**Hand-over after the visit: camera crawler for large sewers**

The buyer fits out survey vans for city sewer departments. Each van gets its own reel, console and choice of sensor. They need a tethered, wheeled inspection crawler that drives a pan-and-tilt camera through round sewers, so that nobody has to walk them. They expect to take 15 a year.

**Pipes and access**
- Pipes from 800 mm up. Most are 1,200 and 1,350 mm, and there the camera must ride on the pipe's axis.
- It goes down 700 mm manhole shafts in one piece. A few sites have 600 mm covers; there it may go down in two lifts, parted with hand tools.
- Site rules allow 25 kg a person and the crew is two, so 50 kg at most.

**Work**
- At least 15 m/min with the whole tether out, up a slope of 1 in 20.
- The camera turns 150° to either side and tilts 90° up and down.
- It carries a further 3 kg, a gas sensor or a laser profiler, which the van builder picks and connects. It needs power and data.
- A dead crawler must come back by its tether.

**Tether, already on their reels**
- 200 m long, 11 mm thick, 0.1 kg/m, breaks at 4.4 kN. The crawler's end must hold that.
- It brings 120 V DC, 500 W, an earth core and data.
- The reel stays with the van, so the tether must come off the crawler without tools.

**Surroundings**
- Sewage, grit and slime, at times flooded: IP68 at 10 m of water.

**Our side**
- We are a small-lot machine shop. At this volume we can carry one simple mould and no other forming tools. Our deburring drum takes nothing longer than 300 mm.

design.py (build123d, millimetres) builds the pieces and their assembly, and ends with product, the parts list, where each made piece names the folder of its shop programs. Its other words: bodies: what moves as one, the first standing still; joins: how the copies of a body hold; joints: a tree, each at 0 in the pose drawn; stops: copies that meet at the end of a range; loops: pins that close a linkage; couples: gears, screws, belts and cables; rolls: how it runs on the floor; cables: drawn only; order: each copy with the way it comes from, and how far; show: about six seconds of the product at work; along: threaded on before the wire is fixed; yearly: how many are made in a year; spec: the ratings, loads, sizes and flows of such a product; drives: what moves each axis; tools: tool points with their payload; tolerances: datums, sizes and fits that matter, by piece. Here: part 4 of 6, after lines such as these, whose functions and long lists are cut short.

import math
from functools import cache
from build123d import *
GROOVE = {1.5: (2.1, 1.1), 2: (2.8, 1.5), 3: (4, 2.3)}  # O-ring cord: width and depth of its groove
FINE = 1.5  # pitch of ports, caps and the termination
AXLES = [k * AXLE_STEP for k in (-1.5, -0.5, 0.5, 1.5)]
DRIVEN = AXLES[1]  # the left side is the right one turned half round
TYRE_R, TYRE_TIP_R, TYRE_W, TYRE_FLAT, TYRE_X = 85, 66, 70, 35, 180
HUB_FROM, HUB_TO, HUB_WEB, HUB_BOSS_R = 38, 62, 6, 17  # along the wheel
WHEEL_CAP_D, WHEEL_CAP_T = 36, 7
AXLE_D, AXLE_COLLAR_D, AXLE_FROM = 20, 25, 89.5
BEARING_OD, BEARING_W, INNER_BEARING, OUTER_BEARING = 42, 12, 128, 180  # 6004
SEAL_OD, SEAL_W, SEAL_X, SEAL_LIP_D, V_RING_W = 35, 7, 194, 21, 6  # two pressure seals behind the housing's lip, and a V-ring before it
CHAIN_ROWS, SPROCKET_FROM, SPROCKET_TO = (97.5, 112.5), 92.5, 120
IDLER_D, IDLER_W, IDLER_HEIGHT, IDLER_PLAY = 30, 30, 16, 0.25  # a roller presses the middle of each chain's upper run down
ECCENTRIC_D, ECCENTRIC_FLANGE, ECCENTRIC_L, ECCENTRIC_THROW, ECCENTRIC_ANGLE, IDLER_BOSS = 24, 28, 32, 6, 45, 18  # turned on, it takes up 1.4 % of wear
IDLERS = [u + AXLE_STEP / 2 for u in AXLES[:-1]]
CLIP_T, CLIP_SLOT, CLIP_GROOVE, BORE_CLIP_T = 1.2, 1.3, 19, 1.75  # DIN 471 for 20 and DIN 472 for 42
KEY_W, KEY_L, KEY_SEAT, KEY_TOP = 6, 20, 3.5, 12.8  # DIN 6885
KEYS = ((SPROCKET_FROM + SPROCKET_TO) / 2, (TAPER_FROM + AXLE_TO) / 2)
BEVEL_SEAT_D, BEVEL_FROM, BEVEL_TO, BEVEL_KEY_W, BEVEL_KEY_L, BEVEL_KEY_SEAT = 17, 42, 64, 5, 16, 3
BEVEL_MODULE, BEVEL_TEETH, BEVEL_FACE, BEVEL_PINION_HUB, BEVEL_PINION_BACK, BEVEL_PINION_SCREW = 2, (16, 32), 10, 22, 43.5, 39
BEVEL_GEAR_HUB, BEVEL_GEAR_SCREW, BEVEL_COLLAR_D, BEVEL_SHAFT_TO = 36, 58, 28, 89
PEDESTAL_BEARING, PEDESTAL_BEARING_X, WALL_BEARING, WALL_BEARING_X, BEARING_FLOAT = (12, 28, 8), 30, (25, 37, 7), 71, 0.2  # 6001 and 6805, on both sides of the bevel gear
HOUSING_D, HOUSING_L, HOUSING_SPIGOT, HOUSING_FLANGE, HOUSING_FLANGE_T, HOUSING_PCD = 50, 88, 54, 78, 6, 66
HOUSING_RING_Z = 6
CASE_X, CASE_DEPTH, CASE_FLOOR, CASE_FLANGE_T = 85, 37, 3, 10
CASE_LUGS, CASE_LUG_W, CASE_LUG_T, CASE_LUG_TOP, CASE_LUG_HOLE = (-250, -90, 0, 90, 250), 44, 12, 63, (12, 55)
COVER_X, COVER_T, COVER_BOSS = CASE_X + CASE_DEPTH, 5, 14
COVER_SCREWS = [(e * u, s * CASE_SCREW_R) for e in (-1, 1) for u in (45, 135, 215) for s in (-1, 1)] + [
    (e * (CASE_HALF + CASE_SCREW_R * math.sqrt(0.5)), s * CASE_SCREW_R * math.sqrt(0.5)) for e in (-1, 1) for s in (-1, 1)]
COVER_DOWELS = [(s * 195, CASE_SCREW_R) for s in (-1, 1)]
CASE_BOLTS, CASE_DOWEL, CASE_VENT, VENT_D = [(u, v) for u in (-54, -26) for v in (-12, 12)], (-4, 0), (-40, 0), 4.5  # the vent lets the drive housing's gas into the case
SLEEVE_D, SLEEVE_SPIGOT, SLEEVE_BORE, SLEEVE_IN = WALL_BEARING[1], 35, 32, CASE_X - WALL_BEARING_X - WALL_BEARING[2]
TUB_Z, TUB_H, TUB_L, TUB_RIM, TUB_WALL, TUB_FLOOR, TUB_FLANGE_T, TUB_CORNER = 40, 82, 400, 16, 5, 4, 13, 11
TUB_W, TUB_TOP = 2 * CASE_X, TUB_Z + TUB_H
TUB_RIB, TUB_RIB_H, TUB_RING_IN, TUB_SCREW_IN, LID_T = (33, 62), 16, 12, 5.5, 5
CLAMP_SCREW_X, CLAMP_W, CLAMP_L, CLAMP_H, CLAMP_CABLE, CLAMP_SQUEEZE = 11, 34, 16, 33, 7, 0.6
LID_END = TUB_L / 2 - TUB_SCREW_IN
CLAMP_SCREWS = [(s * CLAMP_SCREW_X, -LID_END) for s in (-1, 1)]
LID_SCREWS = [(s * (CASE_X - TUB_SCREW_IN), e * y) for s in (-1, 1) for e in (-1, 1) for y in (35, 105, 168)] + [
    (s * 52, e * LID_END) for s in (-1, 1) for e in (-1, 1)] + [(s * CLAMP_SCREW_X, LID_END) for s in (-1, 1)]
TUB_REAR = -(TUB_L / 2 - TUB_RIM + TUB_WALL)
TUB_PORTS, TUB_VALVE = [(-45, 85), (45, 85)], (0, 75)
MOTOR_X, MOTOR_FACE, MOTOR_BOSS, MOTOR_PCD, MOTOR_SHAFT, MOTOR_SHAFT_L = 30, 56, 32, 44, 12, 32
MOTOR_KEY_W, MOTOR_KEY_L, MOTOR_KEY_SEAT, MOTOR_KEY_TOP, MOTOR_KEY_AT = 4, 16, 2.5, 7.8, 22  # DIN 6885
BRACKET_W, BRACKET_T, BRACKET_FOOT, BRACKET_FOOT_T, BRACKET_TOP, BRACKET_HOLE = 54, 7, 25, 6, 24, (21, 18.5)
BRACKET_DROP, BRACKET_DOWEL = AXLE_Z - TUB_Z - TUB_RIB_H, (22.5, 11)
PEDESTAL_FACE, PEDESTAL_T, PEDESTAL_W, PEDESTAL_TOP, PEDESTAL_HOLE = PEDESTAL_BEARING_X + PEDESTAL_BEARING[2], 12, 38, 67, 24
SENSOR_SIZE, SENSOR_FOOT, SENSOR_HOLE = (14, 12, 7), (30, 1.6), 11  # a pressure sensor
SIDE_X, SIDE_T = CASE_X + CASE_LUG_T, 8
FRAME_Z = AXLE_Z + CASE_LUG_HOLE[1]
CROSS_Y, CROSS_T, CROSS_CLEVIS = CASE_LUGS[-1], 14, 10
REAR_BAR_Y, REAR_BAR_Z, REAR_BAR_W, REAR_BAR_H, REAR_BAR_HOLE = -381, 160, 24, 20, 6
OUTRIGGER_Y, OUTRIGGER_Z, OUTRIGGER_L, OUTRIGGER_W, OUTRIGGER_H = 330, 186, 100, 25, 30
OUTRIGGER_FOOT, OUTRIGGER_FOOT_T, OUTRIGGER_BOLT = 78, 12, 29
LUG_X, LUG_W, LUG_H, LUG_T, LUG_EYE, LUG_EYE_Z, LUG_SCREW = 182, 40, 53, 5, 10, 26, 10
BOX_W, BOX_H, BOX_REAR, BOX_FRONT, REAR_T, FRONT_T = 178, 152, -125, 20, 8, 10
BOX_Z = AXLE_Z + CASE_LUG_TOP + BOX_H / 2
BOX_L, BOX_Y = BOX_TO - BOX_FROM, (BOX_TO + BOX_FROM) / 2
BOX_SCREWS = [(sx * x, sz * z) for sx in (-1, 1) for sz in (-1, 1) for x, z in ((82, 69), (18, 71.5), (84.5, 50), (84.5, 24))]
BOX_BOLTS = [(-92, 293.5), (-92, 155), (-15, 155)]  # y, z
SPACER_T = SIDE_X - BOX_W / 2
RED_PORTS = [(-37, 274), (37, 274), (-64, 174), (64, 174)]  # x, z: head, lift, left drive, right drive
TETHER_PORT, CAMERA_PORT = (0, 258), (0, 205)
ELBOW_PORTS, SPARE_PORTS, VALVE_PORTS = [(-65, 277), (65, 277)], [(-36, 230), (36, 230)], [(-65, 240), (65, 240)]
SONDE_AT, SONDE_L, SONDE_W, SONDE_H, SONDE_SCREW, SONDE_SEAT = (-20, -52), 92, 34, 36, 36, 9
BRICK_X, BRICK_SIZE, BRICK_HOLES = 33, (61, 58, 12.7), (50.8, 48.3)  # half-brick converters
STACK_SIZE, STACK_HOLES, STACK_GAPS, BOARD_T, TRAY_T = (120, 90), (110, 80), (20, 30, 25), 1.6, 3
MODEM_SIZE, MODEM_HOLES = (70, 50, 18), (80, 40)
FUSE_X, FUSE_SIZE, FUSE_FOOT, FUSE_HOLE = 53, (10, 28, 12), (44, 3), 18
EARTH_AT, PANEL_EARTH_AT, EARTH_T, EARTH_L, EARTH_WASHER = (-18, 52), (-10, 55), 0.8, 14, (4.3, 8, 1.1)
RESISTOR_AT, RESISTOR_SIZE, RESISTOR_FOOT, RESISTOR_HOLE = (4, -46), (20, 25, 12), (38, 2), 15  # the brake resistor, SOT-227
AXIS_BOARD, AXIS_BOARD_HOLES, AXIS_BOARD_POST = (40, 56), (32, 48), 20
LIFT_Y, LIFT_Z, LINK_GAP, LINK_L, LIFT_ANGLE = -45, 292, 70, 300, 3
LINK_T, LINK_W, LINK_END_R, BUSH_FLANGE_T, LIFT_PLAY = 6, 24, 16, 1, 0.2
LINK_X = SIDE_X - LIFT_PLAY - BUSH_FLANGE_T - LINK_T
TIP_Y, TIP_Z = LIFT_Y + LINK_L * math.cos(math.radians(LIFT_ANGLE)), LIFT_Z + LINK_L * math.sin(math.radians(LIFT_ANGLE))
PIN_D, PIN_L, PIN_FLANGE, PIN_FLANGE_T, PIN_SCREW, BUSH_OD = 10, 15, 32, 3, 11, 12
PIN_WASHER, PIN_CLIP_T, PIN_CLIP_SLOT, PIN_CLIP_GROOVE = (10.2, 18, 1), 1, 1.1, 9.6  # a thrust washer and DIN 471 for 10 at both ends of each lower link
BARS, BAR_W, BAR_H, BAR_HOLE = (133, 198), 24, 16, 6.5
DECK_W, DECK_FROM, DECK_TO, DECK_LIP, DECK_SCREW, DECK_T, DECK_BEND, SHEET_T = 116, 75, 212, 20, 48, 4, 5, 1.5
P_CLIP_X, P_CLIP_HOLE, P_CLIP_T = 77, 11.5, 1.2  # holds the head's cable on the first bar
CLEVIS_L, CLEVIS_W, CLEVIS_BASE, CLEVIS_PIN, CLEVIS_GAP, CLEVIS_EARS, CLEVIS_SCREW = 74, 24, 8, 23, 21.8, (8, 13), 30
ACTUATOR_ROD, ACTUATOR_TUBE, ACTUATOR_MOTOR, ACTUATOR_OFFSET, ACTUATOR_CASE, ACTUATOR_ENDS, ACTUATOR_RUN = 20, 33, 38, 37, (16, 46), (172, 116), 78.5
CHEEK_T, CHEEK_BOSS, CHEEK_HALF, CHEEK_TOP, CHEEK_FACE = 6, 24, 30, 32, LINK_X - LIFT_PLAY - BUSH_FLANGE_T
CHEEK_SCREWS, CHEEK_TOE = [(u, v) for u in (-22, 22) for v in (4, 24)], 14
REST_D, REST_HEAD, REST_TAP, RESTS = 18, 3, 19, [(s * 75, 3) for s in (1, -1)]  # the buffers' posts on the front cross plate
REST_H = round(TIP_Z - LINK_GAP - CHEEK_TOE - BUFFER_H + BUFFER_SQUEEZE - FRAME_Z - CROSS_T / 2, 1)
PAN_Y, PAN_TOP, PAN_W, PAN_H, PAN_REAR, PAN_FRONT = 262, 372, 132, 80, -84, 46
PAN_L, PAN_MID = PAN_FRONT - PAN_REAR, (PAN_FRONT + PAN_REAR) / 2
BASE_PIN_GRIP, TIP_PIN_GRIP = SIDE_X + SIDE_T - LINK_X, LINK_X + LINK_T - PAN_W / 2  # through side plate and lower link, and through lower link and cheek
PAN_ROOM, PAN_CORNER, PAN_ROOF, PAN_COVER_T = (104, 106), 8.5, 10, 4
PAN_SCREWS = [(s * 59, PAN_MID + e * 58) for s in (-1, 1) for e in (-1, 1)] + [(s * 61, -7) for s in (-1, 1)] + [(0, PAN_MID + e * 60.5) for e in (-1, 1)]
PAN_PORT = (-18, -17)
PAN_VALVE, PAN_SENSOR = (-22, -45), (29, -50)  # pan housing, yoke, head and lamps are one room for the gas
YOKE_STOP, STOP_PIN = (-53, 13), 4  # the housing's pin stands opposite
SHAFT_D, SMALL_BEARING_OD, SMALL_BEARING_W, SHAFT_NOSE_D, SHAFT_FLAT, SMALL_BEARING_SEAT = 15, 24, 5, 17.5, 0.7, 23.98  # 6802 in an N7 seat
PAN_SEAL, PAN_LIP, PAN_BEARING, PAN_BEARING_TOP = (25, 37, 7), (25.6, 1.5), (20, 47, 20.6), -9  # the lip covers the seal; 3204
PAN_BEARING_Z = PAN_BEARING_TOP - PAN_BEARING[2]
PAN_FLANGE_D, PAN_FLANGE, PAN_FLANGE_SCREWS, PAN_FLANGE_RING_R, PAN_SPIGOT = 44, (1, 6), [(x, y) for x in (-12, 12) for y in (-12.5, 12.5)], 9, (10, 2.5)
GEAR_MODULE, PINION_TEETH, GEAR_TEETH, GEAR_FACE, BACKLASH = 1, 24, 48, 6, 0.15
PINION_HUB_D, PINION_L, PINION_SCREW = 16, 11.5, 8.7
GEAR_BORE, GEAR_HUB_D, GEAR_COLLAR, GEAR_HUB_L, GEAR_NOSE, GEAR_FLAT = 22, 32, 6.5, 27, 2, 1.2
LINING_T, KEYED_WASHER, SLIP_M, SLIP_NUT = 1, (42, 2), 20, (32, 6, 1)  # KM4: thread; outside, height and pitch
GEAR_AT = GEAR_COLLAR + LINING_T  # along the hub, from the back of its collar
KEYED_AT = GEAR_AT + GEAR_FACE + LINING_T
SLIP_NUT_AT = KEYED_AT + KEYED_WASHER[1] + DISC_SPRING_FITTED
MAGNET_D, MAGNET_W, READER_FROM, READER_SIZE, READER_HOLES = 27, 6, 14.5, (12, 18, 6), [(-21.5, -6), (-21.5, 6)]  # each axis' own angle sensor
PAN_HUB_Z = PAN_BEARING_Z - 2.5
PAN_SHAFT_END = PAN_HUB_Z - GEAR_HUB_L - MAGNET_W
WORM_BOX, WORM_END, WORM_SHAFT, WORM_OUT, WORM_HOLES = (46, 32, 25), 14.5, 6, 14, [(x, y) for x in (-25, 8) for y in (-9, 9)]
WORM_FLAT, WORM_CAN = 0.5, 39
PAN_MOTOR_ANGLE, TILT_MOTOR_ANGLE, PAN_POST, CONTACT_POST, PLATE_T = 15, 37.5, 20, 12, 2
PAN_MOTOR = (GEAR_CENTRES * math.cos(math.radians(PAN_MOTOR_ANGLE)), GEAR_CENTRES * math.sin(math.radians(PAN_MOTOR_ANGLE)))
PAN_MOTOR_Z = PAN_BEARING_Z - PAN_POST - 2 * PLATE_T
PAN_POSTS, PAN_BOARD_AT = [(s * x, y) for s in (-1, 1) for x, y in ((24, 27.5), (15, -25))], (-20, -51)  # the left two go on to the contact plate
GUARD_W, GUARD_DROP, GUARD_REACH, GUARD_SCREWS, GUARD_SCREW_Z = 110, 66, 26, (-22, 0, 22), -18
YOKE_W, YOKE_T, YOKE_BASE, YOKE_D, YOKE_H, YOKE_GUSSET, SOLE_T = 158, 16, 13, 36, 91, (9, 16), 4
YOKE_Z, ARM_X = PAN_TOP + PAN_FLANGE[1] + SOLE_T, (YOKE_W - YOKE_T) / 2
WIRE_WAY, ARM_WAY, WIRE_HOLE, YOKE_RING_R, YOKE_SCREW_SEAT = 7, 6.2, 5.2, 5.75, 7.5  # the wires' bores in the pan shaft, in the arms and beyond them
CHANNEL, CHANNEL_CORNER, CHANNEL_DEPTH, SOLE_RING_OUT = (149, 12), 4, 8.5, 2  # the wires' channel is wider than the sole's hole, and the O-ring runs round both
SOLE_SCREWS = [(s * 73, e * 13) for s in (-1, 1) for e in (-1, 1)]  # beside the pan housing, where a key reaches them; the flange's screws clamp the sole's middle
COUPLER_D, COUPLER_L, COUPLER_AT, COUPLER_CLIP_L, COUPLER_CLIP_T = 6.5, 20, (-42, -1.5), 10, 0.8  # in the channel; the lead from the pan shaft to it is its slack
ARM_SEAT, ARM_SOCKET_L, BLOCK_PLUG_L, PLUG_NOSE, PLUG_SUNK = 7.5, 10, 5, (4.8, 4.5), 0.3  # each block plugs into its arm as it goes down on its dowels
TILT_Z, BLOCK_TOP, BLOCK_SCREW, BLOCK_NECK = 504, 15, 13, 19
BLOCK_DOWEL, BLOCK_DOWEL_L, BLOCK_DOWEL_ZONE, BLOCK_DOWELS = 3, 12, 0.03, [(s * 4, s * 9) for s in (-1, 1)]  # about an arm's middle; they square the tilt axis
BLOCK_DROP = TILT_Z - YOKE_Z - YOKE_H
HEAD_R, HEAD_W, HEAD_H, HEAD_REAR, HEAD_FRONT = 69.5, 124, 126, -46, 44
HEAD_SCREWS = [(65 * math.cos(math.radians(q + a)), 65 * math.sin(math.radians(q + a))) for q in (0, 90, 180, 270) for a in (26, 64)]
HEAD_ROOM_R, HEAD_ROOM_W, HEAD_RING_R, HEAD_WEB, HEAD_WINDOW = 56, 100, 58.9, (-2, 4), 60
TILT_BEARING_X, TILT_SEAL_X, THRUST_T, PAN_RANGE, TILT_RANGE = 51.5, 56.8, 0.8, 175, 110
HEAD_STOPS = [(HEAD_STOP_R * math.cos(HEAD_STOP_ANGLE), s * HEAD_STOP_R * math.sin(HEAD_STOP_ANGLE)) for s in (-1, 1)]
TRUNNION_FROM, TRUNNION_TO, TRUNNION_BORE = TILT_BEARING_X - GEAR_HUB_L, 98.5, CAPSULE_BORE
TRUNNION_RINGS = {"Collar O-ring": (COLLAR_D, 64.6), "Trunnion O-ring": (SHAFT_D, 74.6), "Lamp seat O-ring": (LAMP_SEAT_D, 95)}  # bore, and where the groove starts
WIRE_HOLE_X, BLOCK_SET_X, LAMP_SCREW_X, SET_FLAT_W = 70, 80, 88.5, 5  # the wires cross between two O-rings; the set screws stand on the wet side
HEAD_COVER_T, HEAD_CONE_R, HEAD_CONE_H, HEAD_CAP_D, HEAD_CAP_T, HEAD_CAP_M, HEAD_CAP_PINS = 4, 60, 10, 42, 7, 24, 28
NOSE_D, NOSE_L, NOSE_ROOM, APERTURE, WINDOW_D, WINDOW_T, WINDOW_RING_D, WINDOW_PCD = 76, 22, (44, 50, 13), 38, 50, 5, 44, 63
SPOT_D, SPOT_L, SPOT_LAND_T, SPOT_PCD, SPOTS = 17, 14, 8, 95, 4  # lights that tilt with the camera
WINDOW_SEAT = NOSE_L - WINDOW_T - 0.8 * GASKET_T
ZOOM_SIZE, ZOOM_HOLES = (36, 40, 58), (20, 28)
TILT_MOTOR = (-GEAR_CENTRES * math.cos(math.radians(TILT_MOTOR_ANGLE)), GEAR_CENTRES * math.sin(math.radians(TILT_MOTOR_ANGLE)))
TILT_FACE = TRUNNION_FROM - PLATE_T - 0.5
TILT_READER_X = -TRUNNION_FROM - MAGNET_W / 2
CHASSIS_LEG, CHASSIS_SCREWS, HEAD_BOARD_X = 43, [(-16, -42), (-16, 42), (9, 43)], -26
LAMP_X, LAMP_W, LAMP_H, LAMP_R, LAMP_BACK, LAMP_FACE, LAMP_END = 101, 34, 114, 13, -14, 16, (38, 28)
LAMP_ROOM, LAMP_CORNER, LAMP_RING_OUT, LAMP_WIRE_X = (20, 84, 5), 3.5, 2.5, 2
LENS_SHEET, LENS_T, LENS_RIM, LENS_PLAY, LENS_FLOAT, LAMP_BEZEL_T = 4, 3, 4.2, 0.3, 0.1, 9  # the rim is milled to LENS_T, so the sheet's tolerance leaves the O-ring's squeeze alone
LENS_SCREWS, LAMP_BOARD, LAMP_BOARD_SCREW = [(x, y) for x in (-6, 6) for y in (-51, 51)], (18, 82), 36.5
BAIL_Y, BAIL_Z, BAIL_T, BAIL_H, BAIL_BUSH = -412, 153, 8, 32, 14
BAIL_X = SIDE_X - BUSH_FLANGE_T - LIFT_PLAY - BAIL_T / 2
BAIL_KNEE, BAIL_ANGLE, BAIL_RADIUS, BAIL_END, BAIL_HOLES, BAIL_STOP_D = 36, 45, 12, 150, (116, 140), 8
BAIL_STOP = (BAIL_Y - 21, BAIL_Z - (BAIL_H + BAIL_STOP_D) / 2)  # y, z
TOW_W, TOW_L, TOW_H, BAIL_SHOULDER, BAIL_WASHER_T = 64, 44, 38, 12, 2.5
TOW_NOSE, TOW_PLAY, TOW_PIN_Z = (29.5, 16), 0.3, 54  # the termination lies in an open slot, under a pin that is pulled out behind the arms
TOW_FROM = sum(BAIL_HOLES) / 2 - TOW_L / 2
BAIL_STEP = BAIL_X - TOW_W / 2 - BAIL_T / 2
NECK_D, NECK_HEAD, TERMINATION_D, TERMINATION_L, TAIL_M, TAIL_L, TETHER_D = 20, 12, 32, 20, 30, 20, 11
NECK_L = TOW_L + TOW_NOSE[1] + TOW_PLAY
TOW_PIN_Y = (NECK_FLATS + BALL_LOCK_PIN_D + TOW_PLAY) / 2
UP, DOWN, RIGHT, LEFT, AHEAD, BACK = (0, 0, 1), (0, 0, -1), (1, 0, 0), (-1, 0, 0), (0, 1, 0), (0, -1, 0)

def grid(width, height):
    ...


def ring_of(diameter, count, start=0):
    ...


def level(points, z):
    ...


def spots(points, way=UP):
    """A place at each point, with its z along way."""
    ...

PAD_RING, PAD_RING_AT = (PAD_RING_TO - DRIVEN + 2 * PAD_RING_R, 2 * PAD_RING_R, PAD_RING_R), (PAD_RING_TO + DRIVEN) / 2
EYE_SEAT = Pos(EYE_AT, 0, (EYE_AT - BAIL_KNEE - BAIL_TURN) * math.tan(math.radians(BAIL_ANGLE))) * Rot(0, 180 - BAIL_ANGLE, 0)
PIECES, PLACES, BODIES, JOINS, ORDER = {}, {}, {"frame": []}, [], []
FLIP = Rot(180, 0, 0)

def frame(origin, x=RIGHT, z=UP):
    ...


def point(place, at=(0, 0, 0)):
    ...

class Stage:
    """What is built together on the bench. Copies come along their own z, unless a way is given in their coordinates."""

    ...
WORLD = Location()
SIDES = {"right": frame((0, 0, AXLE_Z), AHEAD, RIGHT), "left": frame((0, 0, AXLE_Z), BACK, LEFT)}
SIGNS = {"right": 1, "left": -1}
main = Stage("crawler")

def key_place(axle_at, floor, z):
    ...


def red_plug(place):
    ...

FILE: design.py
# ---------------------------------------------------------------- running gear
def axle_unit(wheel, at, driven):
    spindle, unit, along = Stage(wheel + " shaft"), Stage(wheel + " axle"), lambda z: at * Pos(0, 0, z)
    shaft = spindle.put("Drive axle" if driven else "Stub axle", along(INNER_BEARING), body=wheel)
    for z, way in ((INNER_BEARING, DOWN), (OUTER_BEARING, UP)):
        JOINS.append([spindle.bearing(6004, along(z), (wheel, "frame"), 70, way)[0], shaft, "press"])
    housing = unit.put("Axle housing", along(COVER_X))
    unit.put("Axle seal", along(SEAL_X + SEAL_W), 95, DOWN, press=housing)
    unit.put("Axle seal", along(SEAL_X + SEAL_W) * FLIP, 90, press=housing)
    unit.take(spindle, at, 130, DOWN)
    unit.put("Bearing circlip", along(INNER_BEARING - BORE_CLIP_T), 55, DOWN)
    unit.put("V-ring", along(COVER_X + HOUSING_L), 40, body=wheel, press=shaft)
    unit.lay("Axle housing O-ring", along(COVER_X + HOUSING_RING_Z + GROOVE[2][0] / 2))
    return unit


def side_drive(side, place):
    """The cover with its four axles, sprockets, chains and idlers. Each eccentric is turned until its chain has 2 mm of play, and the chains are packed with grease."""
    drive, sprockets, rollers = Stage(side + " side drive"), [], []
    drive.put("Side cover", place * Pos(0, 0, COVER_X))
    for k, u in enumerate(AXLES):
        wheel, at = f"{side} wheel {k + 1}", place * Pos(u, 0)
        drive.take(axle_unit(wheel, at, u == DRIVEN), at, 65)
        drive.screws("Cap", 5, 14, at, level(ring_of(HOUSING_PCD, 4, 45), COVER_X + COVER_BOSS + HOUSING_FLANGE_T))
        drive.put("Shaft circlip", at * Pos(0, 0, SPROCKET_TO), 85, DOWN, body=wheel)
        drive.put("Axle key", key_place(at, AXLE_D / 2 - KEY_SEAT, KEYS[0]), 45, body=wheel)
        sprockets.append(drive.put("Sprocket", at * Pos(0, 0, SPROCKET_FROM), 85, DOWN, body=wheel))
        drive.put("Shaft circlip", at * Pos(0, 0, SPROCKET_FROM - CLIP_T), 60, DOWN, body=wheel)
    for k, u in enumerate(IDLERS):
        idler, post = Stage(f"{side} idler {k + 1}"), place * Pos(u, IDLER_HEIGHT, COVER_X) * Rot(0, 0, ECCENTRIC_ANGLE) * FLIP
        idler.put("Eccentric", post)
        rollers.append(idler.put("Idler roller", post * Pos(0, 0, IDLER_PLAY), 35, DOWN, body=idler.name))
        drive.take(idler, post, 40)
        drive.screws("Countersunk", 6, 40, post, [(-ECCENTRIC_THROW, 0, ECCENTRIC_L)])
    for k, (follows, leads) in enumerate(((0, 1), (2, 1), (3, 2))):
        chain = drive.lay("Chain", place * Pos(AXLES[k], 0, CHAIN_ROWS[k % 2]), "wound")
        COUPLES.append({"follows": f"{side} wheel {follows + 1}", "drive": f"{side} wheel {leads + 1}", "between": [sprockets[follows], sprockets[leads]], "belt": chain})
        COUPLES.append({"follows": f"{side} idler {k + 1}", "drive": f"{side} wheel {leads + 1}", "between": [rollers[k], sprockets[leads]], "belt": chain, "crossed": True})
    return drive


def motor_unit(side, mount):
    unit, rotor, apex = Stage(side + " motor"), side + " motor", mount * Pos(0, 0, MOTOR_FACE) * Rot(0, 180, 0)
    MOTORS[side] = unit.unit([("Drive motor", mount, "frame"), ("Drive motor shaft", mount * Rot(0, 0, 90), rotor)])
    unit.put("Motor bracket", mount, 40)
    unit.screws("Cap", 5, 16, mount, level(ring_of(MOTOR_PCD, 4, 45), BRACKET_T))
    unit.put("Motor key", key_place(mount * Rot(0, 0, 90), MOTOR_SHAFT / 2 - MOTOR_KEY_SEAT, MOTOR_KEY_AT), 15, body=rotor)
    pinion = unit.put("Bevel pinion", apex, 25, DOWN, body=rotor)
    unit.body = rotor
    unit.screws("Set", 5, 5, apex, [(0, MOTOR_SHAFT / 2 + 5, BEVEL_PINION_SCREW)], AHEAD)
    return unit, pinion


def bevel_shaft_unit(wheel, at):
    unit = Stage(wheel + " bevel shaft", wheel)
    shaft = unit.put("Bevel shaft", at)
    JOINS.append([unit.bearing(6805, at * Pos(0, 0, WALL_BEARING_X), (wheel, "frame"), 25)[0], shaft, "press"])
    unit.put("Bevel gear key", key_place(at, BEVEL_SEAT_D / 2 - BEVEL_KEY_SEAT, (BEVEL_FROM + BEVEL_TO) / 2), 15)
    return unit, shaft


COUPLES, MOTORS, MOTOR_FACES = [], {}, {}
tub = main.put("Drive housing", Pos(0, 0, TUB_Z))
for side, place in SIDES.items():
    wheel, at = f"{side} wheel 2", place * Pos(DRIVEN, 0)
    ring, _ = main.bearing(6001, at * Pos(0, 0, PEDESTAL_BEARING_X), (wheel, "frame"), path=[(0, 0, 12), (0, 60, 0)])
    main.body = wheel
    gear = main.put("Bevel gear", at * Pos(0, 0, MOTOR_X), 80, AHEAD)
    unit, shaft = bevel_shaft_unit(wheel, at)
    main.take(unit, at, 65)
    JOINS.append([ring, shaft, "press"])  # a punch backs the ring through the pedestal
    main.screws("Set", 5, 6, at, [(0, BEVEL_SEAT_D / 2 - BEVEL_KEY_SEAT + BEVEL_KEY_W + 6, BEVEL_GEAR_SCREW)], AHEAD)
    main.body = "frame"
    mount = MOTOR_FACES[side] = at * frame((MOTOR_FACE, 0, MOTOR_X), UP, LEFT)
    unit, pinion = motor_unit(side, mount)
    main.take(unit, mount, path=[(0, 0, -15), (0, 80, 0)])
    for s in (-1, 1):
        main.put("Dowel 4x10", mount * frame((s * BRACKET_DOWEL[0], -BRACKET_DROP - 5, BRACKET_DOWEL[1]), RIGHT, AHEAD), 75, press=tub)
    main.screws("Cap", 5, 16, mount, [(s * BRACKET_HOLE[0], BRACKET_FOOT_T - BRACKET_DROP, BRACKET_HOLE[1]) for s in (-1, 1)], AHEAD)
    COUPLES.append({"follows": side + " motor", "drive": wheel, "ratio": SIGNS[side] * BEVEL_TEETH[1] / BEVEL_TEETH[0], "between": [pinion, gear]})
TUB_SENSOR = frame((PEDESTAL_FACE - PEDESTAL_T / 2, DRIVEN, TUB_Z + PEDESTAL_TOP), AHEAD)
main.footed("Pressure sensor", TUB_SENSOR, SENSOR_FOOT, SENSOR_HOLE)
for side, place in SIDES.items():
    pad, mount = place * Pos(0, 0, CASE_X), place * Pos(0, 0, COVER_X)
    main.put("Cross sleeve", pad * Pos(DRIVEN, 0, -SLEEVE_IN), 20)
    main.put("Dowel 6x12", pad * Pos(*CASE_DOWEL, -9), 20, press=tub)
    main.ring("Pad O-ring", pad, 2, (PAD_RING_AT, 0))
    case = main.put("Side case", pad, 20)
    main.screws("Cap", 6, 16, pad, level(CASE_BOLTS, CASE_FLOOR))
    for at in COVER_DOWELS:
        main.put("Dowel 4x10", mount * Pos(*at, -6), 15, press=case)
    main.ring("Side case O-ring", mount, 2)
    main.take(side_drive(side, place), place, 55)
    main.screws("Cap", 4, 12, mount, level(COVER_SCREWS, COVER_T))
TUB_SOCKETS = [frame((x, TUB_REAR, z), RIGHT, BACK) for x, z in TUB_PORTS]
main.many("Bulkhead socket", TUB_SOCKETS, 15)
for place in TUB_SOCKETS:
    red_plug(place)
main.put("Purge valve", frame((TUB_VALVE[0], TUB_REAR, TUB_VALVE[1]), RIGHT, BACK), 15)
main.ring("Drive lid O-ring", Pos(0, 0, TUB_TOP), 3)
main.put("Drive lid", Pos(0, 0, TUB_TOP), 40)
main.screws("Cap", 5, 12, WORLD, level(LID_SCREWS, TUB_TOP + LID_T))
main.put("Cable clamp", frame((0, -LID_END, TUB_TOP + LID_T), RIGHT, BACK), 30, AHEAD)
main.screws("Cap", 5, 45, WORLD, level(CLAMP_SCREWS, TUB_TOP + LID_T + CLAMP_H))

# ---------------------------------------------------------------- electronics housing
BOX = frame((0, BOX_Y, BOX_Z), RIGHT, BACK)
INSIDE, REAR = BOX * Pos(0, 0, -BOX_L / 2), BOX * Pos(0, 0, BOX_L / 2 + REAR_T)


def port(at):
    return REAR * Pos(at[0], at[1] - BOX_Z)


stack, floor, DECKS = Stage("electronics"), INSIDE, []
stack.put("Front plate", INSIDE * Pos(0, 0, -FRONT_T))
for s, piece in ((-1, "Converter 48 V"), (1, "Converter 24 V")):
    stack.put(piece, INSIDE * Pos(s * BRICK_X, 0), 20)
    stack.screws("Cap", 3, 18, INSIDE * Pos(s * BRICK_X, 0), level(grid(*BRICK_HOLES), BRICK_SIZE[2]))
stack.footed("Brake resistor", INSIDE * Pos(*RESISTOR_AT), RESISTOR_FOOT, RESISTOR_HOLE)
stack.earth(INSIDE * Pos(*EARTH_AT) * Rot(0, 0, 180))
for gap, piece, thickness in zip(STACK_GAPS, ("Drive board", "Control board", "Electronics tray"), (BOARD_T, BOARD_T, TRAY_T)):
    stack.many(f"Standoff {gap}", [floor * Pos(*at) for at in grid(*STACK_HOLES)], 20)
    stack.put(piece, floor * Pos(0, 0, gap), 20)
    floor = floor * Pos(0, 0, gap + thickness)
    DECKS.append(floor)
stack.screws("Button", 3, 8, floor, level(grid(*STACK_HOLES), 0))
stack.put("Tether modem", floor, 20)
stack.screws("Button", 3, 6, floor, level(grid(*MODEM_HOLES), SHEET_T))
stack.put("Fuse holder", floor * Pos(FUSE_X, 0), 20)
stack.screws("Button", 3, 6, floor, [(FUSE_X, s * FUSE_HOLE, FUSE_FOOT[1]) for s in (-1, 1)])

panel = Stage("connector plate")
panel.put("Connector plate", REAR * Pos(0, 0, -REAR_T))
for piece, ports in (("Bulkhead socket", RED_PORTS), ("Tether socket", [TETHER_PORT]), ("Small socket", ELBOW_PORTS + SPARE_PORTS), ("Purge valve", VALVE_PORTS), ("Rear camera", [CAMERA_PORT])):
    panel.many(piece, [port(at) for at in ports], 15)
panel.earth(REAR * Pos(*PANEL_EARTH_AT, -REAR_T) * FLIP)

box = Stage("electronics housing")  # the connector plate's leads are long enough to be plugged onto the stack while it stands before the open front
box.put("Electronics housing", BOX)
for mount, inner, thickness, travel in ((REAR * Pos(0, 0, -REAR_T), panel, REAR_T, 20), (INSIDE * FLIP, stack, FRONT_T, 110)):
    box.ring("Electronics O-ring", mount, 2)
    box.take(inner, mount, travel)
    box.screws("Cap", 4, 16, mount, level(BOX_SCREWS, thickness))
SONDE = Pos(*SONDE_AT, BOX_Z + BOX_H / 2)
box.put("Sonde", SONDE, 20)
box.screws("Cap", 4, 16, SONDE, [(s * SONDE_SCREW, 0, SONDE_SEAT) for s in (-1, 1)])
main.take(box, WORLD, 30)


# ---------------------------------------------------------------- frame
def flank(side, inner, thickness):
    """Where a flat stands whose x and y are the vehicle's y and z."""
    return frame((inner if side == "right" else -inner - thickness, 0, 0), AHEAD, RIGHT)


def across(s, x, points):
    return [(s * x, y, z) for y, z in points]


def link_place(s, drop):
    return Pos(0, 0, -drop) * UPPER * frame((s * LINK_X, 0, 0), AHEAD, (s, 0, 0))


def lift_pin(stage, piece, place, body, screw, grip=None):
    """A pin with a grip takes a washer and a circlip beyond it."""
    before, stage.body = stage.body, body
    stage.put(piece, place, 40)
    stage.screws("Cap", 4, screw, place, [(e * PIN_SCREW, 0, PIN_FLANGE_T) for e in (-1, 1)])
    if grip:
        stage.put("Pin washer", place * Pos(0, 0, -grip - PIN_WASHER[2]), 10, DOWN)
        stage.put("Pin circlip", place * Pos(0, 0, -grip - PIN_WASHER[2] - LIFT_PLAY - PIN_CLIP_T), 10, DOWN)
    stage.body = before


UPPER = Pos(0, LIFT_Y, LIFT_Z) * Rot(LIFT_ANGLE, 0, 0)
for piece, y in (("Cross plate", -CROSS_Y), ("Front cross plate", CROSS_Y)):
    main.put(piece, Pos(0, y, FRAME_Z), 30)
BAIL_STOPS = {}
for side, s in SIGNS.items():
    out, wall = (s, 0, 0), Stage(side + " side plate")
    main.put("Spacer plate", flank(side, BOX_W / 2, SPACER_T), 30, (0, 0, s))
    plate = wall.put("Side plate", flank(side, SIDE_X, SIDE_T))
    BAIL_STOPS[side] = wall.put("Dowel 8x16", frame((s * (SIDE_X - 8), *BAIL_STOP), AHEAD, out), 20, DOWN, press=plate)
    wall.put("Bail bush", frame((s * SIDE_X, BAIL_Y, BAIL_Z), AHEAD, (-s, 0, 0)), 12, press=plate)
    bolts = [(OUTRIGGER_Y + e * OUTRIGGER_BOLT, OUTRIGGER_Z) for e in (-1, 1)]
    wall.put("Outrigger", frame((s * (SIDE_X + SIDE_T), OUTRIGGER_Y, OUTRIGGER_Z), out), 20, RIGHT)
    wall.screws("Button", 8, 30, WORLD, across(s, SIDE_X, bolts), (-s, 0, 0), dry=True)
    wall.many("Lock nut", spots(across(s, SIDE_X + SIDE_T + OUTRIGGER_FOOT_T, bolts), out), 15)
    lug = frame((s * LUG_X, OUTRIGGER_Y - OUTRIGGER_W / 2, OUTRIGGER_Z), RIGHT, BACK)
    wall.put("Lifting lug", lug, 20)
    wall.screws("Countersunk", 6, 20, lug, [(e * LUG_SCREW, 0, LUG_T) for e in (-1, 1)])
    lower = Stage(side + " lower link", side + " lower link")  # its circlip goes on at the bench, and ends in the electronics housing's pocket
    bar = lower.put("Lower link", link_place(s, LINK_GAP))
    lower.put("Lift bush", link_place(s, LINK_GAP) * Pos(0, 0, LINK_T), 10, press=bar)
    wall.take(lower, WORLD, 20, (-s, 0, 0))
    lift_pin(wall, "Lower base pin", frame((s * (SIDE_X + SIDE_T), LIFT_Y, LIFT_Z - LINK_GAP), AHEAD, out), "frame", 10, BASE_PIN_GRIP)
    main.take(wall, WORLD, 160, out)
    feet = lambda lugs: [(u + e * CASE_LUG_HOLE[0], FRAME_Z) for u in lugs for e in (-1, 1)]
    main.screws("Cap", 6, 20, WORLD, across(s, SIDE_X + SIDE_T, feet(CASE_LUGS[1:-1])), out)
    main.screws("Cap", 6, 30, WORLD, across(s, SIDE_X + SIDE_T, feet((-CROSS_Y, CROSS_Y)) + BOX_BOLTS), out)
main.put("Rear bar", Pos(0, REAR_BAR_Y, REAR_BAR_Z), 30)
for s in SIGNS.values():
    main.screws("Cap", 6, 20, WORLD, across(s, SIDE_X + SIDE_T, [(REAR_BAR_Y + e * REAR_BAR_HOLE, REAR_BAR_Z) for e in (-1, 1)]), (s, 0, 0))

# ---------------------------------------------------------------- camera head and lamps
PAN = Pos(0, PAN_Y, PAN_TOP)
TILT = Pos(0, PAN_Y, TILT_Z)
HEAD = TILT * frame((0, 0, 0), RIGHT, BACK)
WEB = HEAD * Pos(0, 0, -HEAD_WEB[0])
TILT_MOTOR_FACE = HEAD * frame((TILT_FACE, TILT_MOTOR[1], -TILT_MOTOR[0]), AHEAD, RIGHT)
PAN_MOTOR_FACE = PAN * frame((*PAN_MOTOR, PAN_MOTOR_Z), AHEAD)
HEAD_BOARD = WEB * Pos(HEAD_BOARD_X, 0, PLATE_T)
PAN_BOARD = PAN * frame((*PAN_BOARD_AT, -PAN_ROOF), AHEAD, DOWN)
LAMPS = {side: TILT * frame((s * LAMP_X, 0, 0), (s, 0, 0), AHEAD) for side, s in SIGNS.items()}


def worm_drive(stage, axis, mount, turn, reach):
    """A worm gear motor behind its plate, with its pinion; the mesh is set within the screws' clearance. turn puts the pinion's teeth between the gear's, and reach its face level with the gear's."""
    body, rotor, shaft = stage.body, axis + " motor", mount * Rot(0, 0, turn)
    MOTORS[axis] = stage.unit([("Worm gear motor", mount, body), ("Worm gear motor shaft", shaft, rotor)], 16, DOWN)
    stage.screws("Button", 3, 6, mount, level(WORM_HOLES, PLATE_T))
    hub = shaft * Pos(0, 0, reach) * FLIP
    pinion = stage.put("Spur pinion", hub, 15, DOWN, body=rotor)
    stage.body = rotor
    stage.screws("Set", 3, 5, hub, [(WORM_SHAFT / 2 - WORM_FLAT + 5, 0, PINION_SCREW)], RIGHT)
    stage.body = body
    return pinion


def slip_gear(axis, place):
    """A gear between two dry linings on its hub; the nut is set until it slips at 4 N m. Gives the stage and the gear."""
    unit = Stage(axis + " gear", "yoke")
    unit.put("Gear hub", place)
    copies = [unit.put(piece, place * Pos(0, 0, z), 25) for piece, z in (
        ("Friction lining", GEAR_COLLAR), ("Spur gear", GEAR_AT), ("Friction lining", GEAR_AT + GEAR_FACE), ("Keyed washer", KEYED_AT),
        ("Disc spring", KEYED_AT + KEYED_WASHER[1]), ("Slip nut, thread lock", SLIP_NUT_AT))]
    return unit, copies[1]


def set_on_flat(stage, d, length, place, z, path=None):
    """A set screw along x of place, on a flat of trunnion or pan shaft; path: the way of an angled key."""
    body, stage.body = stage.body, "yoke"
    names = stage.screws("Set", d, length, place, [(SHAFT_D / 2 - SHAFT_FLAT + length, 0, z)], RIGHT)
    if path:
        stage.steps[-1] = {"put": names, "path": path}
    stage.body = body


def slip_ring(stage, place, shaft, body):
    """Its case is glued into the shaft's end; a fork of that body holds its rotor."""
    case, _ = stage.unit([("Slip ring", place, "yoke"), ("Slip ring rotor", place, body)], 25)
    JOINS.append([case, shaft, "glue"])


def angle_sensor(stage, place):
    stage.put("Angle sensor", place, 15)
    stage.screws("Button", 3, 6, place, level(READER_HOLES, -PLATE_T), DOWN)


def axis_board(stage, place, sheet=0):
    """On a sheet of that thickness its standoffs take nuts."""
    stage.many(f"Standoff {AXIS_BOARD_POST}", [place * Pos(*at) for at in grid(*AXIS_BOARD_HOLES)], 70)
    if sheet:
        stage.many("Standoff nut, thread lock", [place * Pos(*at, -sheet) * FLIP for at in grid(*AXIS_BOARD_HOLES)], 10)
    stage.put("Axis board", place * Pos(0, 0, AXIS_BOARD_POST), 50)
    stage.screws("Button", 3, 6, place, level(grid(*AXIS_BOARD_HOLES), AXIS_BOARD_POST + BOARD_T))


def trunnion_unit(side, place):
    """The trunnion stands still in the yoke, so its lamp pans with the head but doesn't tilt."""
    unit, lamp, floor = Stage(side + " trunnion", "yoke"), LAMPS[side], LAMP_FACE - LAMP_ROOM[2]
    shaft = unit.put("Trunnion", place)
    for piece, (_, z) in TRUNNION_RINGS.items():
        unit.lay(piece, place * Pos(0, 0, z + GROOVE[1.5][0] / 2))
    block = unit.put("Trunnion block", place * Pos(0, 0, ARM_X - YOKE_T / 2), 40)
    unit.screws("Set", 5, 8, place, [(0, SHAFT_D / 2 - SHAFT_FLAT + 8, BLOCK_SET_X)], AHEAD)
    unit.put("Thrust washer", place * Pos(0, 0, ARM_X - YOKE_T / 2 - THRUST_T), 40, DOWN)
    if side == "left":
        slip_ring(unit, place * Pos(0, 0, TRUNNION_FROM) * FLIP, shaft, "head")
    JOINS.append([unit.put("Block plug", place * frame((0, PLUG_SUNK - BLOCK_DROP, ARM_X), RIGHT, BACK), 12), block, "glue"])
    unit.put("Lamp body", lamp, 20, RIGHT)
    unit.screws("Set", 4, 6, lamp, [(LAMP_SCREW_X - LAMP_X, 0, SHAFT_FLAT - SHAFT_D / 2 - 6)], DOWN)
    unit.put("Lamp board", lamp * Pos(0, 0, floor), 15)
    unit.screws("Button", 3, 6, lamp, [(0, s * LAMP_BOARD_SCREW, floor + BOARD_T) for s in (-1, 1)], dry=True)
    unit.ring("Lamp O-ring", lamp * Pos(0, 0, LAMP_FACE), 2)
    unit.put("Lamp lens", lamp * Pos(0, 0, LAMP_FACE + LENS_FLOAT), 10)
    unit.put("Lamp bezel", lamp * Pos(0, 0, LAMP_FACE), 10)
    unit.screws("Button", 3, 16, lamp, level(LENS_SCREWS, LAMP_FACE + LAMP_BEZEL_T), dry=True)
    return unit


works = Stage("head chassis", "head")
works.put("Head chassis", WEB)
works.put("Zoom camera", WEB * FLIP, 20)
works.screws("Button", 3, 6, WEB, level(grid(*ZOOM_HOLES), PLATE_T))
angle_sensor(works, WEB * frame((TILT_READER_X, 0, 0), AHEAD, DOWN))
tilt_pinion = worm_drive(works, "tilt", TILT_MOTOR_FACE, 0, TRUNNION_FROM + GEAR_AT + GEAR_FACE - TILT_FACE)
axis_board(works, HEAD_BOARD, PLATE_T)

head = Stage("head", "head")
shell = head.put("Head shell", HEAD)
for at in HEAD_STOPS:
    head.put("Dowel 4x10", HEAD * frame((6 - HEAD_W / 2, *at), UP, LEFT), 15, press=shell)
TRUNNIONS = {side: TILT * frame((0, 0, 0), (0, s, 0), (s, 0, 0)) for side, s in SIGNS.items()}
TILT_GEAR, TILT_MAGNET = [TILT * frame((x, 0, 0), AHEAD, RIGHT) for x in (TRUNNION_FROM, -TRUNNION_FROM - MAGNET_W)]
for place in TRUNNIONS.values():
    JOINS.append([head.bearing(6802, place * Pos(0, 0, TILT_BEARING_X), ("yoke", "head"), 15)[1], shell, "press"])
    head.put("Tilt seal", place * Pos(0, 0, TILT_SEAL_X), 10, press=shell)
clutch, tilt_gear = slip_gear("tilt", TILT_GEAR)
head.take(clutch, TILT_GEAR, path=[(0, 0, -4), (80, 0, 0)])
head.take(trunnion_unit("right", TRUNNIONS["right"]), TRUNNIONS["right"], 45)
set_on_flat(head, 4, 8, TILT_GEAR, GEAR_COLLAR / 2)
head.take(works, HEAD, path=[(0, TILT_MOTOR[1] / 12, -TILT_MOTOR[0] / 12), (0, 0, 105)])
head.screws("Button", 3, 8, WEB, level(CHASSIS_SCREWS, PLATE_T))
head.put("Angle magnet", TILT_MAGNET, 75, RIGHT, body="yoke")
head.take(trunnion_unit("left", TRUNNIONS["left"]), TRUNNIONS["left"], 50)
set_on_flat(head, 3, 5, TILT_MAGNET, MAGNET_W / 2)
HEAD_BACK, HEAD_FACE = HEAD * Pos(0, 0, -HEAD_REAR), HEAD * Pos(0, 0, -HEAD_FRONT) * FLIP
for mount, piece in ((HEAD_BACK, "Head cover"), (HEAD_FACE, "Head bezel")):
    head.ring("Head O-ring", mount, 2)
    head.put(piece, mount, 20)
    head.screws("Cap", 3, 10, mount, level(HEAD_SCREWS, HEAD_COVER_T))
head.ring("Head cap O-ring", HEAD_BACK * Pos(0, 0, HEAD_COVER_T + HEAD_CONE_H), 2)
head.put("Head cap", HEAD_BACK * Pos(0, 0, HEAD_COVER_T + HEAD_CONE_H), 15)
head.ring("Window O-ring", HEAD_FACE * Pos(0, 0, WINDOW_SEAT), 2)
head.put("Window", HEAD_FACE * Pos(0, 0, WINDOW_SEAT), 10)
head.put("Window gasket", HEAD_FACE * Pos(0, 0, WINDOW_SEAT + WINDOW_T), 10)
head.put("Window ring", HEAD_FACE * Pos(0, 0, NOSE_L), 10)
head.screws("Button", 3, 8, HEAD_FACE, level(ring_of(WINDOW_PCD, 4), NOSE_L + PLATE_T))
head.many("Spot lamp", [HEAD_FACE * Pos(*at, SPOT_LAND_T) for at in ring_of(SPOT_PCD, SPOTS, 45)], 15)

# ---------------------------------------------------------------- pan unit
YOKE = Pos(0, PAN_Y, YOKE_Z)
COUPLER_Z = CHANNEL_DEPTH - COUPLER_CLIP_T - COUPLER_D / 2
fork = Stage("yoke", "yoke")  # its leads are laid in the open channel; the pan shaft's lead is plugged in there before the yoke is set on its sole
yoke = fork.put("Yoke", YOKE)
fork.put("Dowel 4x14", YOKE * Pos(*YOKE_STOP, -8), 10, DOWN, press=yoke)
for s in SIGNS.values():
    top = YOKE * Pos(s * ARM_X, 0, YOKE_H)
    for at in BLOCK_DOWELS:
        fork.put("Dowel 3x12", top * Pos(*at, -BLOCK_DOWEL_L / 2), 10, press=yoke)
    JOINS.append([fork.put("Arm socket", top * Pos(0, 0, -PLUG_SUNK), 20), yoke, "glue"])
    fork.ring("Arm O-ring", top, 1.5)
clip = fork.put("Coupler clip", YOKE * Pos(*COUPLER_AT, CHANNEL_DEPTH) * FLIP, 15)
coupler = fork.put("Lead coupler", YOKE * frame((COUPLER_AT[0] - COUPLER_L / 2, COUPLER_AT[1], COUPLER_Z), DOWN, RIGHT), 15, RIGHT)
JOINS += [[clip, yoke, "glue"], [coupler, clip, "clamp"]]
fork.ring("Sole O-ring", YOKE * FLIP, 1.5)

gearing = Stage("pan motor", "carrier")
gearing.put("Pan motor plate", PAN * Pos(0, 0, PAN_MOTOR_Z))
pan_pinion = worm_drive(gearing, "pan", PAN_MOTOR_FACE, 180 / PINION_TEETH, PAN_HUB_Z - GEAR_AT - PAN_MOTOR_Z)

CONTACT_Z = PAN_MOTOR_Z - CONTACT_POST
contacts = Stage("contact plate", "carrier")
contacts.put("Contact plate", PAN * Pos(0, 0, CONTACT_Z - PLATE_T))
angle_sensor(contacts, PAN * Pos(0, 0, CONTACT_Z))

pan = Stage("pan unit", "carrier")
pan_housing = pan.put("Pan housing", PAN)
pan.put("Dowel 4x10", PAN * Pos(-YOKE_STOP[0], -YOKE_STOP[1], -5), 10, press=pan_housing)
pan.put("Pan seal", PAN * Pos(0, 0, -PAN_LIP[1] - PAN_SEAL[2]), 85, DOWN, press=pan_housing)
pan.put("Grit washer", PAN, 10)
pan_shaft = pan.put("Pan shaft", PAN, 75, body="yoke")
JOINS.append([pan.bearing(3204, PAN * Pos(0, 0, PAN_BEARING_Z), ("yoke", "carrier"), 80, DOWN)[0], pan_shaft, "press"])  # pressed by its inner ring; the outer one slides into its seat
pan.put("Shaft circlip", PAN * Pos(0, 0, PAN_BEARING_Z - CLIP_T), 60, DOWN, body="yoke")
pan.put("Bearing plate", PAN * Pos(0, 0, PAN_BEARING_Z - PLATE_T), 60, DOWN)
pan.many(f"Standoff {PAN_POST}", [PAN * Pos(*at, PAN_BEARING_Z - PLATE_T) * FLIP for at in PAN_POSTS], 60)
pan.footed("Pressure sensor", PAN * Pos(*PAN_SENSOR, -PAN_ROOF) * FLIP, SENSOR_FOOT, SENSOR_HOLE)
PAN_GEAR, PAN_END, FROM_BELOW = PAN * frame((0, 0, PAN_HUB_Z), BACK, DOWN), PAN * frame((0, 0, PAN_SHAFT_END), BACK, DOWN), [[0, -22, 0], [0, 0, -50]]
clutch, pan_gear = slip_gear("pan", PAN_GEAR)
pan.take(clutch, PAN_GEAR, 55)
set_on_flat(pan, 4, 8, PAN_GEAR, GEAR_COLLAR / 2, FROM_BELOW)
pan.put("Angle magnet", PAN_END * Pos(0, 0, -MAGNET_W), 25, body="yoke")
set_on_flat(pan, 3, 5, PAN_END, -MAGNET_W / 2, FROM_BELOW)
slip_ring(pan, PAN_END, pan_shaft, "carrier")  # the plug on its lead goes up the bore before it
pan.take(gearing, PAN, 50, DOWN)
pan.screws("Button", 3, 6, PAN, level(PAN_POSTS[2:], PAN_MOTOR_Z), DOWN)
pan.many(f"Standoff {CONTACT_POST}", [PAN * Pos(*at, PAN_MOTOR_Z) * FLIP for at in PAN_POSTS[:2]], 35)
pan.take(contacts, PAN, 30, DOWN)
pan.screws("Button", 3, 6, PAN, level(PAN_POSTS[:2], CONTACT_Z - PLATE_T), DOWN)
axis_board(pan, PAN_BOARD)
pan.body = "yoke"

pan.ring("Flange O-ring", PAN * Pos(0, 0, PAN_FLANGE[1]), 2)
pan.put("Yoke sole", YOKE * Pos(0, 0, -SOLE_T), 15)
pan.take(fork, PAN, 15)
pan.screws("Cap", 4, 16, YOKE, level(PAN_FLANGE_SCREWS, YOKE_SCREW_SEAT))
pan.screws("Button", 3, 10, YOKE, level(SOLE_SCREWS, -SOLE_T), DOWN)
pan.body = "carrier"
PAN_SOCKET, PAN_UNDER = PAN * frame((-PAN_W / 2, *PAN_PORT), AHEAD, LEFT), PAN * frame((0, PAN_MID, -PAN_H), RIGHT, DOWN)
pan.put("Small socket", PAN_SOCKET, 15)
pan.put("Purge valve", PAN * frame((PAN_VALVE[0], PAN_FRONT, PAN_VALVE[1]), RIGHT, AHEAD), 15)
pan.put("Pan guard", PAN * Pos(0, PAN_REAR, SHEET_T), 35, BACK)
STRIP = PAN * frame((0, PAN_REAR - SHEET_T, GUARD_SCREW_Z), RIGHT, BACK)
pan.put("Guard strip", STRIP, 10)
pan.screws("Button", 4, 10, STRIP, [(x, 0, SHEET_T) for x in GUARD_SCREWS])
for s in SIGNS.values():
    place = frame((s * PAN_W / 2, TIP_Y, TIP_Z), (0, s, 0), (s, 0, 0))
    cheek = pan.put("Carrier cheek", place, 20)
    pan.screws("Cap", 5, 14, place, level(CHEEK_SCREWS, CHEEK_T))
    for v in (0, -LINK_GAP):
        pan.put("Lift bush", place * Pos(0, v, CHEEK_FACE - PAN_W / 2), 10, press=cheek)
pan.body = "yoke"
pan.take(head, PAN, 70)
pan.screws("Cap", 4, 55, TILT, [(s * ARM_X, e * BLOCK_SCREW, BLOCK_TOP) for s in (-1, 1) for e in (-1, 1)])
pan.body = "carrier"
pan.ring("Pan O-ring", PAN_UNDER, 2)
pan.put("Pan cover", PAN * Pos(0, PAN_MID, -PAN_H - PAN_COVER_T), 10, DOWN)
pan.screws("Cap", 4, 12, PAN, level(PAN_SCREWS, -PAN_H - PAN_COVER_T), DOWN)
COUPLES += [{"follows": "pan motor", "drive": "pan", "ratio": -GEAR_TEETH / PINION_TEETH, "between": [pan_pinion, pan_gear]},
            {"follows": "tilt motor", "drive": "tilt", "ratio": GEAR_TEETH / PINION_TEETH, "between": [tilt_pinion, tilt_gear]}]

# ---------------------------------------------------------------- lift
LOW_CLEVIS, TOP_CLEVIS = Pos(0, CROSS_Y + CROSS_CLEVIS, FRAME_Z + CROSS_T / 2), UPPER * Pos(0, BARS[0], -BAR_H / 2) * FLIP
TAIL_PIN, ROD_PIN = [point(place, (0, 0, CLEVIS_PIN)) for place in (LOW_CLEVIS, TOP_CLEVIS)]
ACTUATOR, ROD = [frame(at, RIGHT, Vector(ROD_PIN) - Vector(TAIL_PIN)) for at in (TAIL_PIN, ROD_PIN)]


def clevis(stage, place):
    stage.put("Clevis", place, 20)
    stage.screws("Cap", 6, 20, place, [(s * CLEVIS_SCREW, 0, CLEVIS_BASE) for s in (-1, 1)])


def clevis_pin(place, body):
    main.put("Clevis pin, thread lock", place * frame((CLEVIS_GAP / 2, 0, CLEVIS_PIN), AHEAD, LEFT), 45, body=body)


arm = Stage("upper links", "upper links")
arm.put("Lift deck", UPPER * Pos(0, DECK_FROM, BAR_H / 2))
for u in BARS:
    arm.put("Link bar", UPPER * Pos(0, u), 30, DOWN)
    arm.screws("Button", 4, 10, UPPER, [(s * DECK_SCREW, u, BAR_H / 2 + DECK_T) for s in (-1, 1)])
P_CLIP = UPPER * Pos(-P_CLIP_X, BARS[0], BAR_H / 2)
arm.put("P-clip", P_CLIP, 20)
arm.screws("Button", 4, 10, P_CLIP, [(P_CLIP_HOLE, 0, 2 * P_CLIP_T)])
clevis(arm, TOP_CLEVIS)
clevis(main, LOW_CLEVIS)
jack, halves = Stage("actuator"), [("Lift actuator", ACTUATOR, "actuator"), ("Lift actuator rod", ROD, "actuator rod")]
MOTORS["lift"] = jack.unit(halves)
for name, (_, place, body) in zip(MOTORS["lift"], halves):
    jack.put("Eye bush", place * frame((-ACTUATOR_ROD / 2, 0, 0), AHEAD, RIGHT), 25, body=body, press=name)
main.take(jack, WORLD, 160)
clevis_pin(LOW_CLEVIS, "frame")
for x, y in RESTS:
    foot = Pos(x, CROSS_Y + y, FRAME_Z + CROSS_T / 2)
    main.put("Rest post", foot, 10)
    main.screws("Cap", 6, 30, foot, [(0, 0, -CROSS_T)], DOWN)
    main.unit([(piece, foot * Pos(0, 0, REST_H), "frame") for piece in ("Rest buffer", "Rest buffer stud, thread lock")], 25)
for s in SIGNS.values():
    bar = arm.put("Upper link", link_place(s, 0), 20)
    arm.put("Lift bush", link_place(s, 0) * Pos(0, 0, LINK_T), 10, press=bar)
    arm.screws("Countersunk", 5, 16, link_place(s, 0), [(u + e * BAR_HOLE, 0, LINK_T) for u in BARS for e in (-1, 1)])
main.take(arm, WORLD, 90)
for s in SIGNS.values():
    lift_pin(main, "Lift pin", frame((s * (SIDE_X + SIDE_T), LIFT_Y, LIFT_Z), AHEAD, (s, 0, 0)), "frame", 10)
clevis_pin(TOP_CLEVIS, "upper links")
main.take(pan, WORLD, 120)
for side, s in SIGNS.items():
    lift_pin(main, "Lift pin", link_place(s, 0) * Pos(LINK_L, 0, LINK_T), "upper links", 8)
    lift_pin(main, "Lower tip pin", link_place(s, LINK_GAP) * Pos(LINK_L, 0, LINK_T), side + " lower link", 8, TIP_PIN_GRIP)

# ---------------------------------------------------------------- wheels, bail and plugs
TYRES = []
for side, place in SIDES.items():
    for k, u in enumerate(AXLES):
        main.body, at = f"{side} wheel {k + 1}", place * Pos(u, 0)
        main.put("Axle key", key_place(at, AXLE_D / 2 - KEY_SEAT, KEYS[1]), 20)
        wheel = Stage(main.body, main.body)
        hub, tyre = wheel.put("Wheel hub", at * Pos(0, 0, TYRE_X) * Rot(0, 0, 90)), wheel.put("Tyre", at * Pos(0, 0, TYRE_X), 75)
        JOINS.append([tyre, hub, "overmould"])
        TYRES.append([main.body, tyre])
        main.take(wheel, at, 70)
        main.put("Wheel cap", at * Pos(0, 0, TYRE_X + HUB_TO), 15)
        main.screws("Countersunk", 8, 20, at, [(0, 0, TYRE_X + HUB_TO + WHEEL_CAP_T)])
main.body = "frame"

TOW = frame((0, BAIL_Y - TOW_FROM, BAIL_Z), RIGHT, BACK)
SLEEVE, TOW_PIN = TOW * Pos(0, 0, NECK_L + TERMINATION_L), TOW * frame((-TOW_NOSE[0] / 2, TOW_PIN_Y, TOW_PIN_Z), UP, LEFT)
bail, BAIL_ARMS = Stage("bail", "bail"), {}
tow_block = bail.put("Tow block", TOW)
for side, s in SIGNS.items():
    place = frame((s * (BAIL_X + BAIL_T / 2), BAIL_Y, BAIL_Z), BACK, (-s, 0, 0))
    BAIL_ARMS[side] = bail.put("Tapped bail arm" if side == "right" else "Bail arm", place, 70, DOWN)
    bail.screws("Cap", 8, 20, place, [(x, 0, BAIL_STEP) for x in BAIL_HOLES], DOWN)
EYE = PLACES["Tapped bail arm"][0] * EYE_SEAT
bail.put("Eye bolt, thread lock", EYE, 20)
main.take(bail, WORLD, 60)
for s in SIGNS.values():
    seat = frame((s * (BAIL_X + BAIL_T / 2), BAIL_Y, BAIL_Z), AHEAD, (s, 0, 0))
    main.put("Bail washer", seat * Pos(0, 0, BAIL_SHOULDER - BAIL_WASHER_T), 10, body="bail")
    main.put("Bail pivot", seat, 32, body="bail")
    main.put("Pivot nut, thread lock", seat * Pos(0, 0, -BAIL_T) * FLIP, 12, body="bail")
tether = Stage("tether end", "bail")  # it stays with the reel; the crew drops it into the slot, pins it and plugs it in
tether.pot("Termination potting", TOW * Pos(0, 0, -NECK_HEAD), tether.put("Termination", TOW))
tether.put("Tether boot", SLEEVE, 10)
tether.put("Tether sleeve", SLEEVE, 175)
main.take(tether, WORLD, 45)
tow_pin, *_ = main.unit([(piece, TOW_PIN, "bail") for piece in ("Tow pin", "Tow pin handle", "Tow pin button")], 45)
JOINS.append([tow_pin, tow_block, "snap"])

for place in [port(at) for at in RED_PORTS]:
    red_plug(place)
for piece, ports in (("Tether plug", [TETHER_PORT]), ("Elbow plug", ELBOW_PORTS), ("Dummy plug", SPARE_PORTS[:1]), ("Yellow cap", SPARE_PORTS[1:])):
    main.many(piece, [port(at) for at in ports], 15)
main.put("Metal plug", PAN_SOCKET, 15, body="carrier")
ORDER += main.steps


# ================================================================ what each piece is
def thread(male, d, pitch, start, end, at=(0, 0)):
    return {"male": male, "d": d, "pitch": pitch, "from": [*at, start], "to": [*at, end]}


def made(material, finish, *names):
    for name in names:
        PIECES[name] = {"folder": name.lower().replace(" ", "_"), "material": material, "finish": finish}


def bought(name, what, material=None, finish=None, grams=None, threads=None):
    words = {"bought": what, "material": material, "finish": finish, "grams": grams, "threads": threads}
    PIECES[name] = {word: value for word, value in words.items() if value}


made("aluminium 6061-T6", "aluminium", "Drive housing", "Drive lid", "Motor bracket", "Side case", "Side cover", "Side plate", "Spacer plate", "Cross plate", "Rear bar", "Outrigger",
     "Electronics housing", "Connector plate", "Front plate", "Link bar", "Clevis", "Carrier cheek", "Yoke", "Trunnion block", "Head shell", "Head bezel", "Lamp body", "Lamp bezel", "Tow block",
     "Wheel cap", "Eccentric", "Yoke sole", "Front cross plate", "Rest post")
made("aluminium 6061-T6", "#1e1e20 anodised aluminium", "Wheel hub", "Axle housing", "Cable clamp")
made("aluminium 6061-T6", "dark grey anodised aluminium", "Head cover", "Pan housing", "Pan cover")
made("aluminium 5052-H32", "aluminium", "Electronics tray", "Lift deck", "Pan motor plate", "Contact plate", "Head chassis")
made("stainless steel 316", "stainless steel", "Stub axle", "Drive axle", "Bevel shaft", "Pan shaft", "Trunnion", "Termination", "Lift pin", "Lower base pin", "Lower tip pin")
made("stainless steel 304", "stainless steel", "Cross sleeve", "Lifting lug", "Upper link", "Lower link", "Pan guard", "Guard strip", "Bearing plate", "Head cap", "Window ring", "Bail arm",
     "Tapped bail arm", "Spur pinion", "Gear hub", "Keyed washer")
made("phosphor bronze", "bronze", "Spur gear")
made("rubber NBR", "black rubber", "Tyre")
made("acetal (POM)", "#e6d22e plastic", "Tether sleeve")
made("acetal (POM)", "white plastic", "Idler roller")
made("acrylic", "clear", "Lamp lens")
made("FR4", "green plastic", "Drive board", "Control board", "Axis board", "Lamp board")
PIECES["Head cover"]["threads"] = [thread(False, HEAD_CAP_M, FINE, HEAD_COVER_T + HEAD_CONE_H - GROOVE[2][1], 6)]
PIECES["Gear hub"]["threads"] = [thread(True, SLIP_M, SLIP_NUT[2], SLIP_NUT_AT - 2, GEAR_HUB_L - GEAR_NOSE)]
PIECES["Head cap"]["threads"] = [thread(True, HEAD_CAP_M, FINE, -2.5, -9)]
PIECES["Termination"]["threads"] = [thread(True, TAIL_M, FINE, NECK_L + TERMINATION_L + 3, NECK_L + TERMINATION_L + TAIL_L)]
PIECES["Tether sleeve"]["threads"] = [thread(False, TAIL_M, FINE, 0, TAIL_L + 4)]

for size in (6001, 6004, 6802, 6805):
    for ring in ("inner", "outer"):
        bought(f"Bearing {size} {ring} ring", f"BEARING {size}")
for ring, grams in (("inner", 45), ("outer", 115)):
    bought(f"Bearing 3204 {ring} ring", "double row angular contact ball bearing 3204-2RS, 20 x 47 x 20.6", "bearing steel 100Cr6", "steel", grams)
for size in ("3x12", "4x10", "4x14", "6x12", "8x16"):
    bought("Dowel " + size, "ISO2338 " + size, "stainless steel A4", "stainless steel")
for name, what in (("Lock nut", "ISO7040 M8"), ("Standoff nut, thread lock", "ISO4032 M3"), ("Pivot nut, thread lock", "ISO4032 M10")):
    bought(name, what, "stainless steel A4", "stainless steel")
for name, size in (("Axle housing O-ring", "51x2"), ("Head O-ring", "116x2"), ("Head cap O-ring", "25x2"), ("Window O-ring", "42x2"),
                   ("Flange O-ring", "16x2"), ("Arm O-ring", "10x1.5"), ("Collar O-ring", "15.5x1.5"), ("Trunnion O-ring", "12.5x1.5"), ("Lamp seat O-ring", "10.5x1.5")):
    bought(name, "ORING " + size, "rubber NBR", "black rubber")
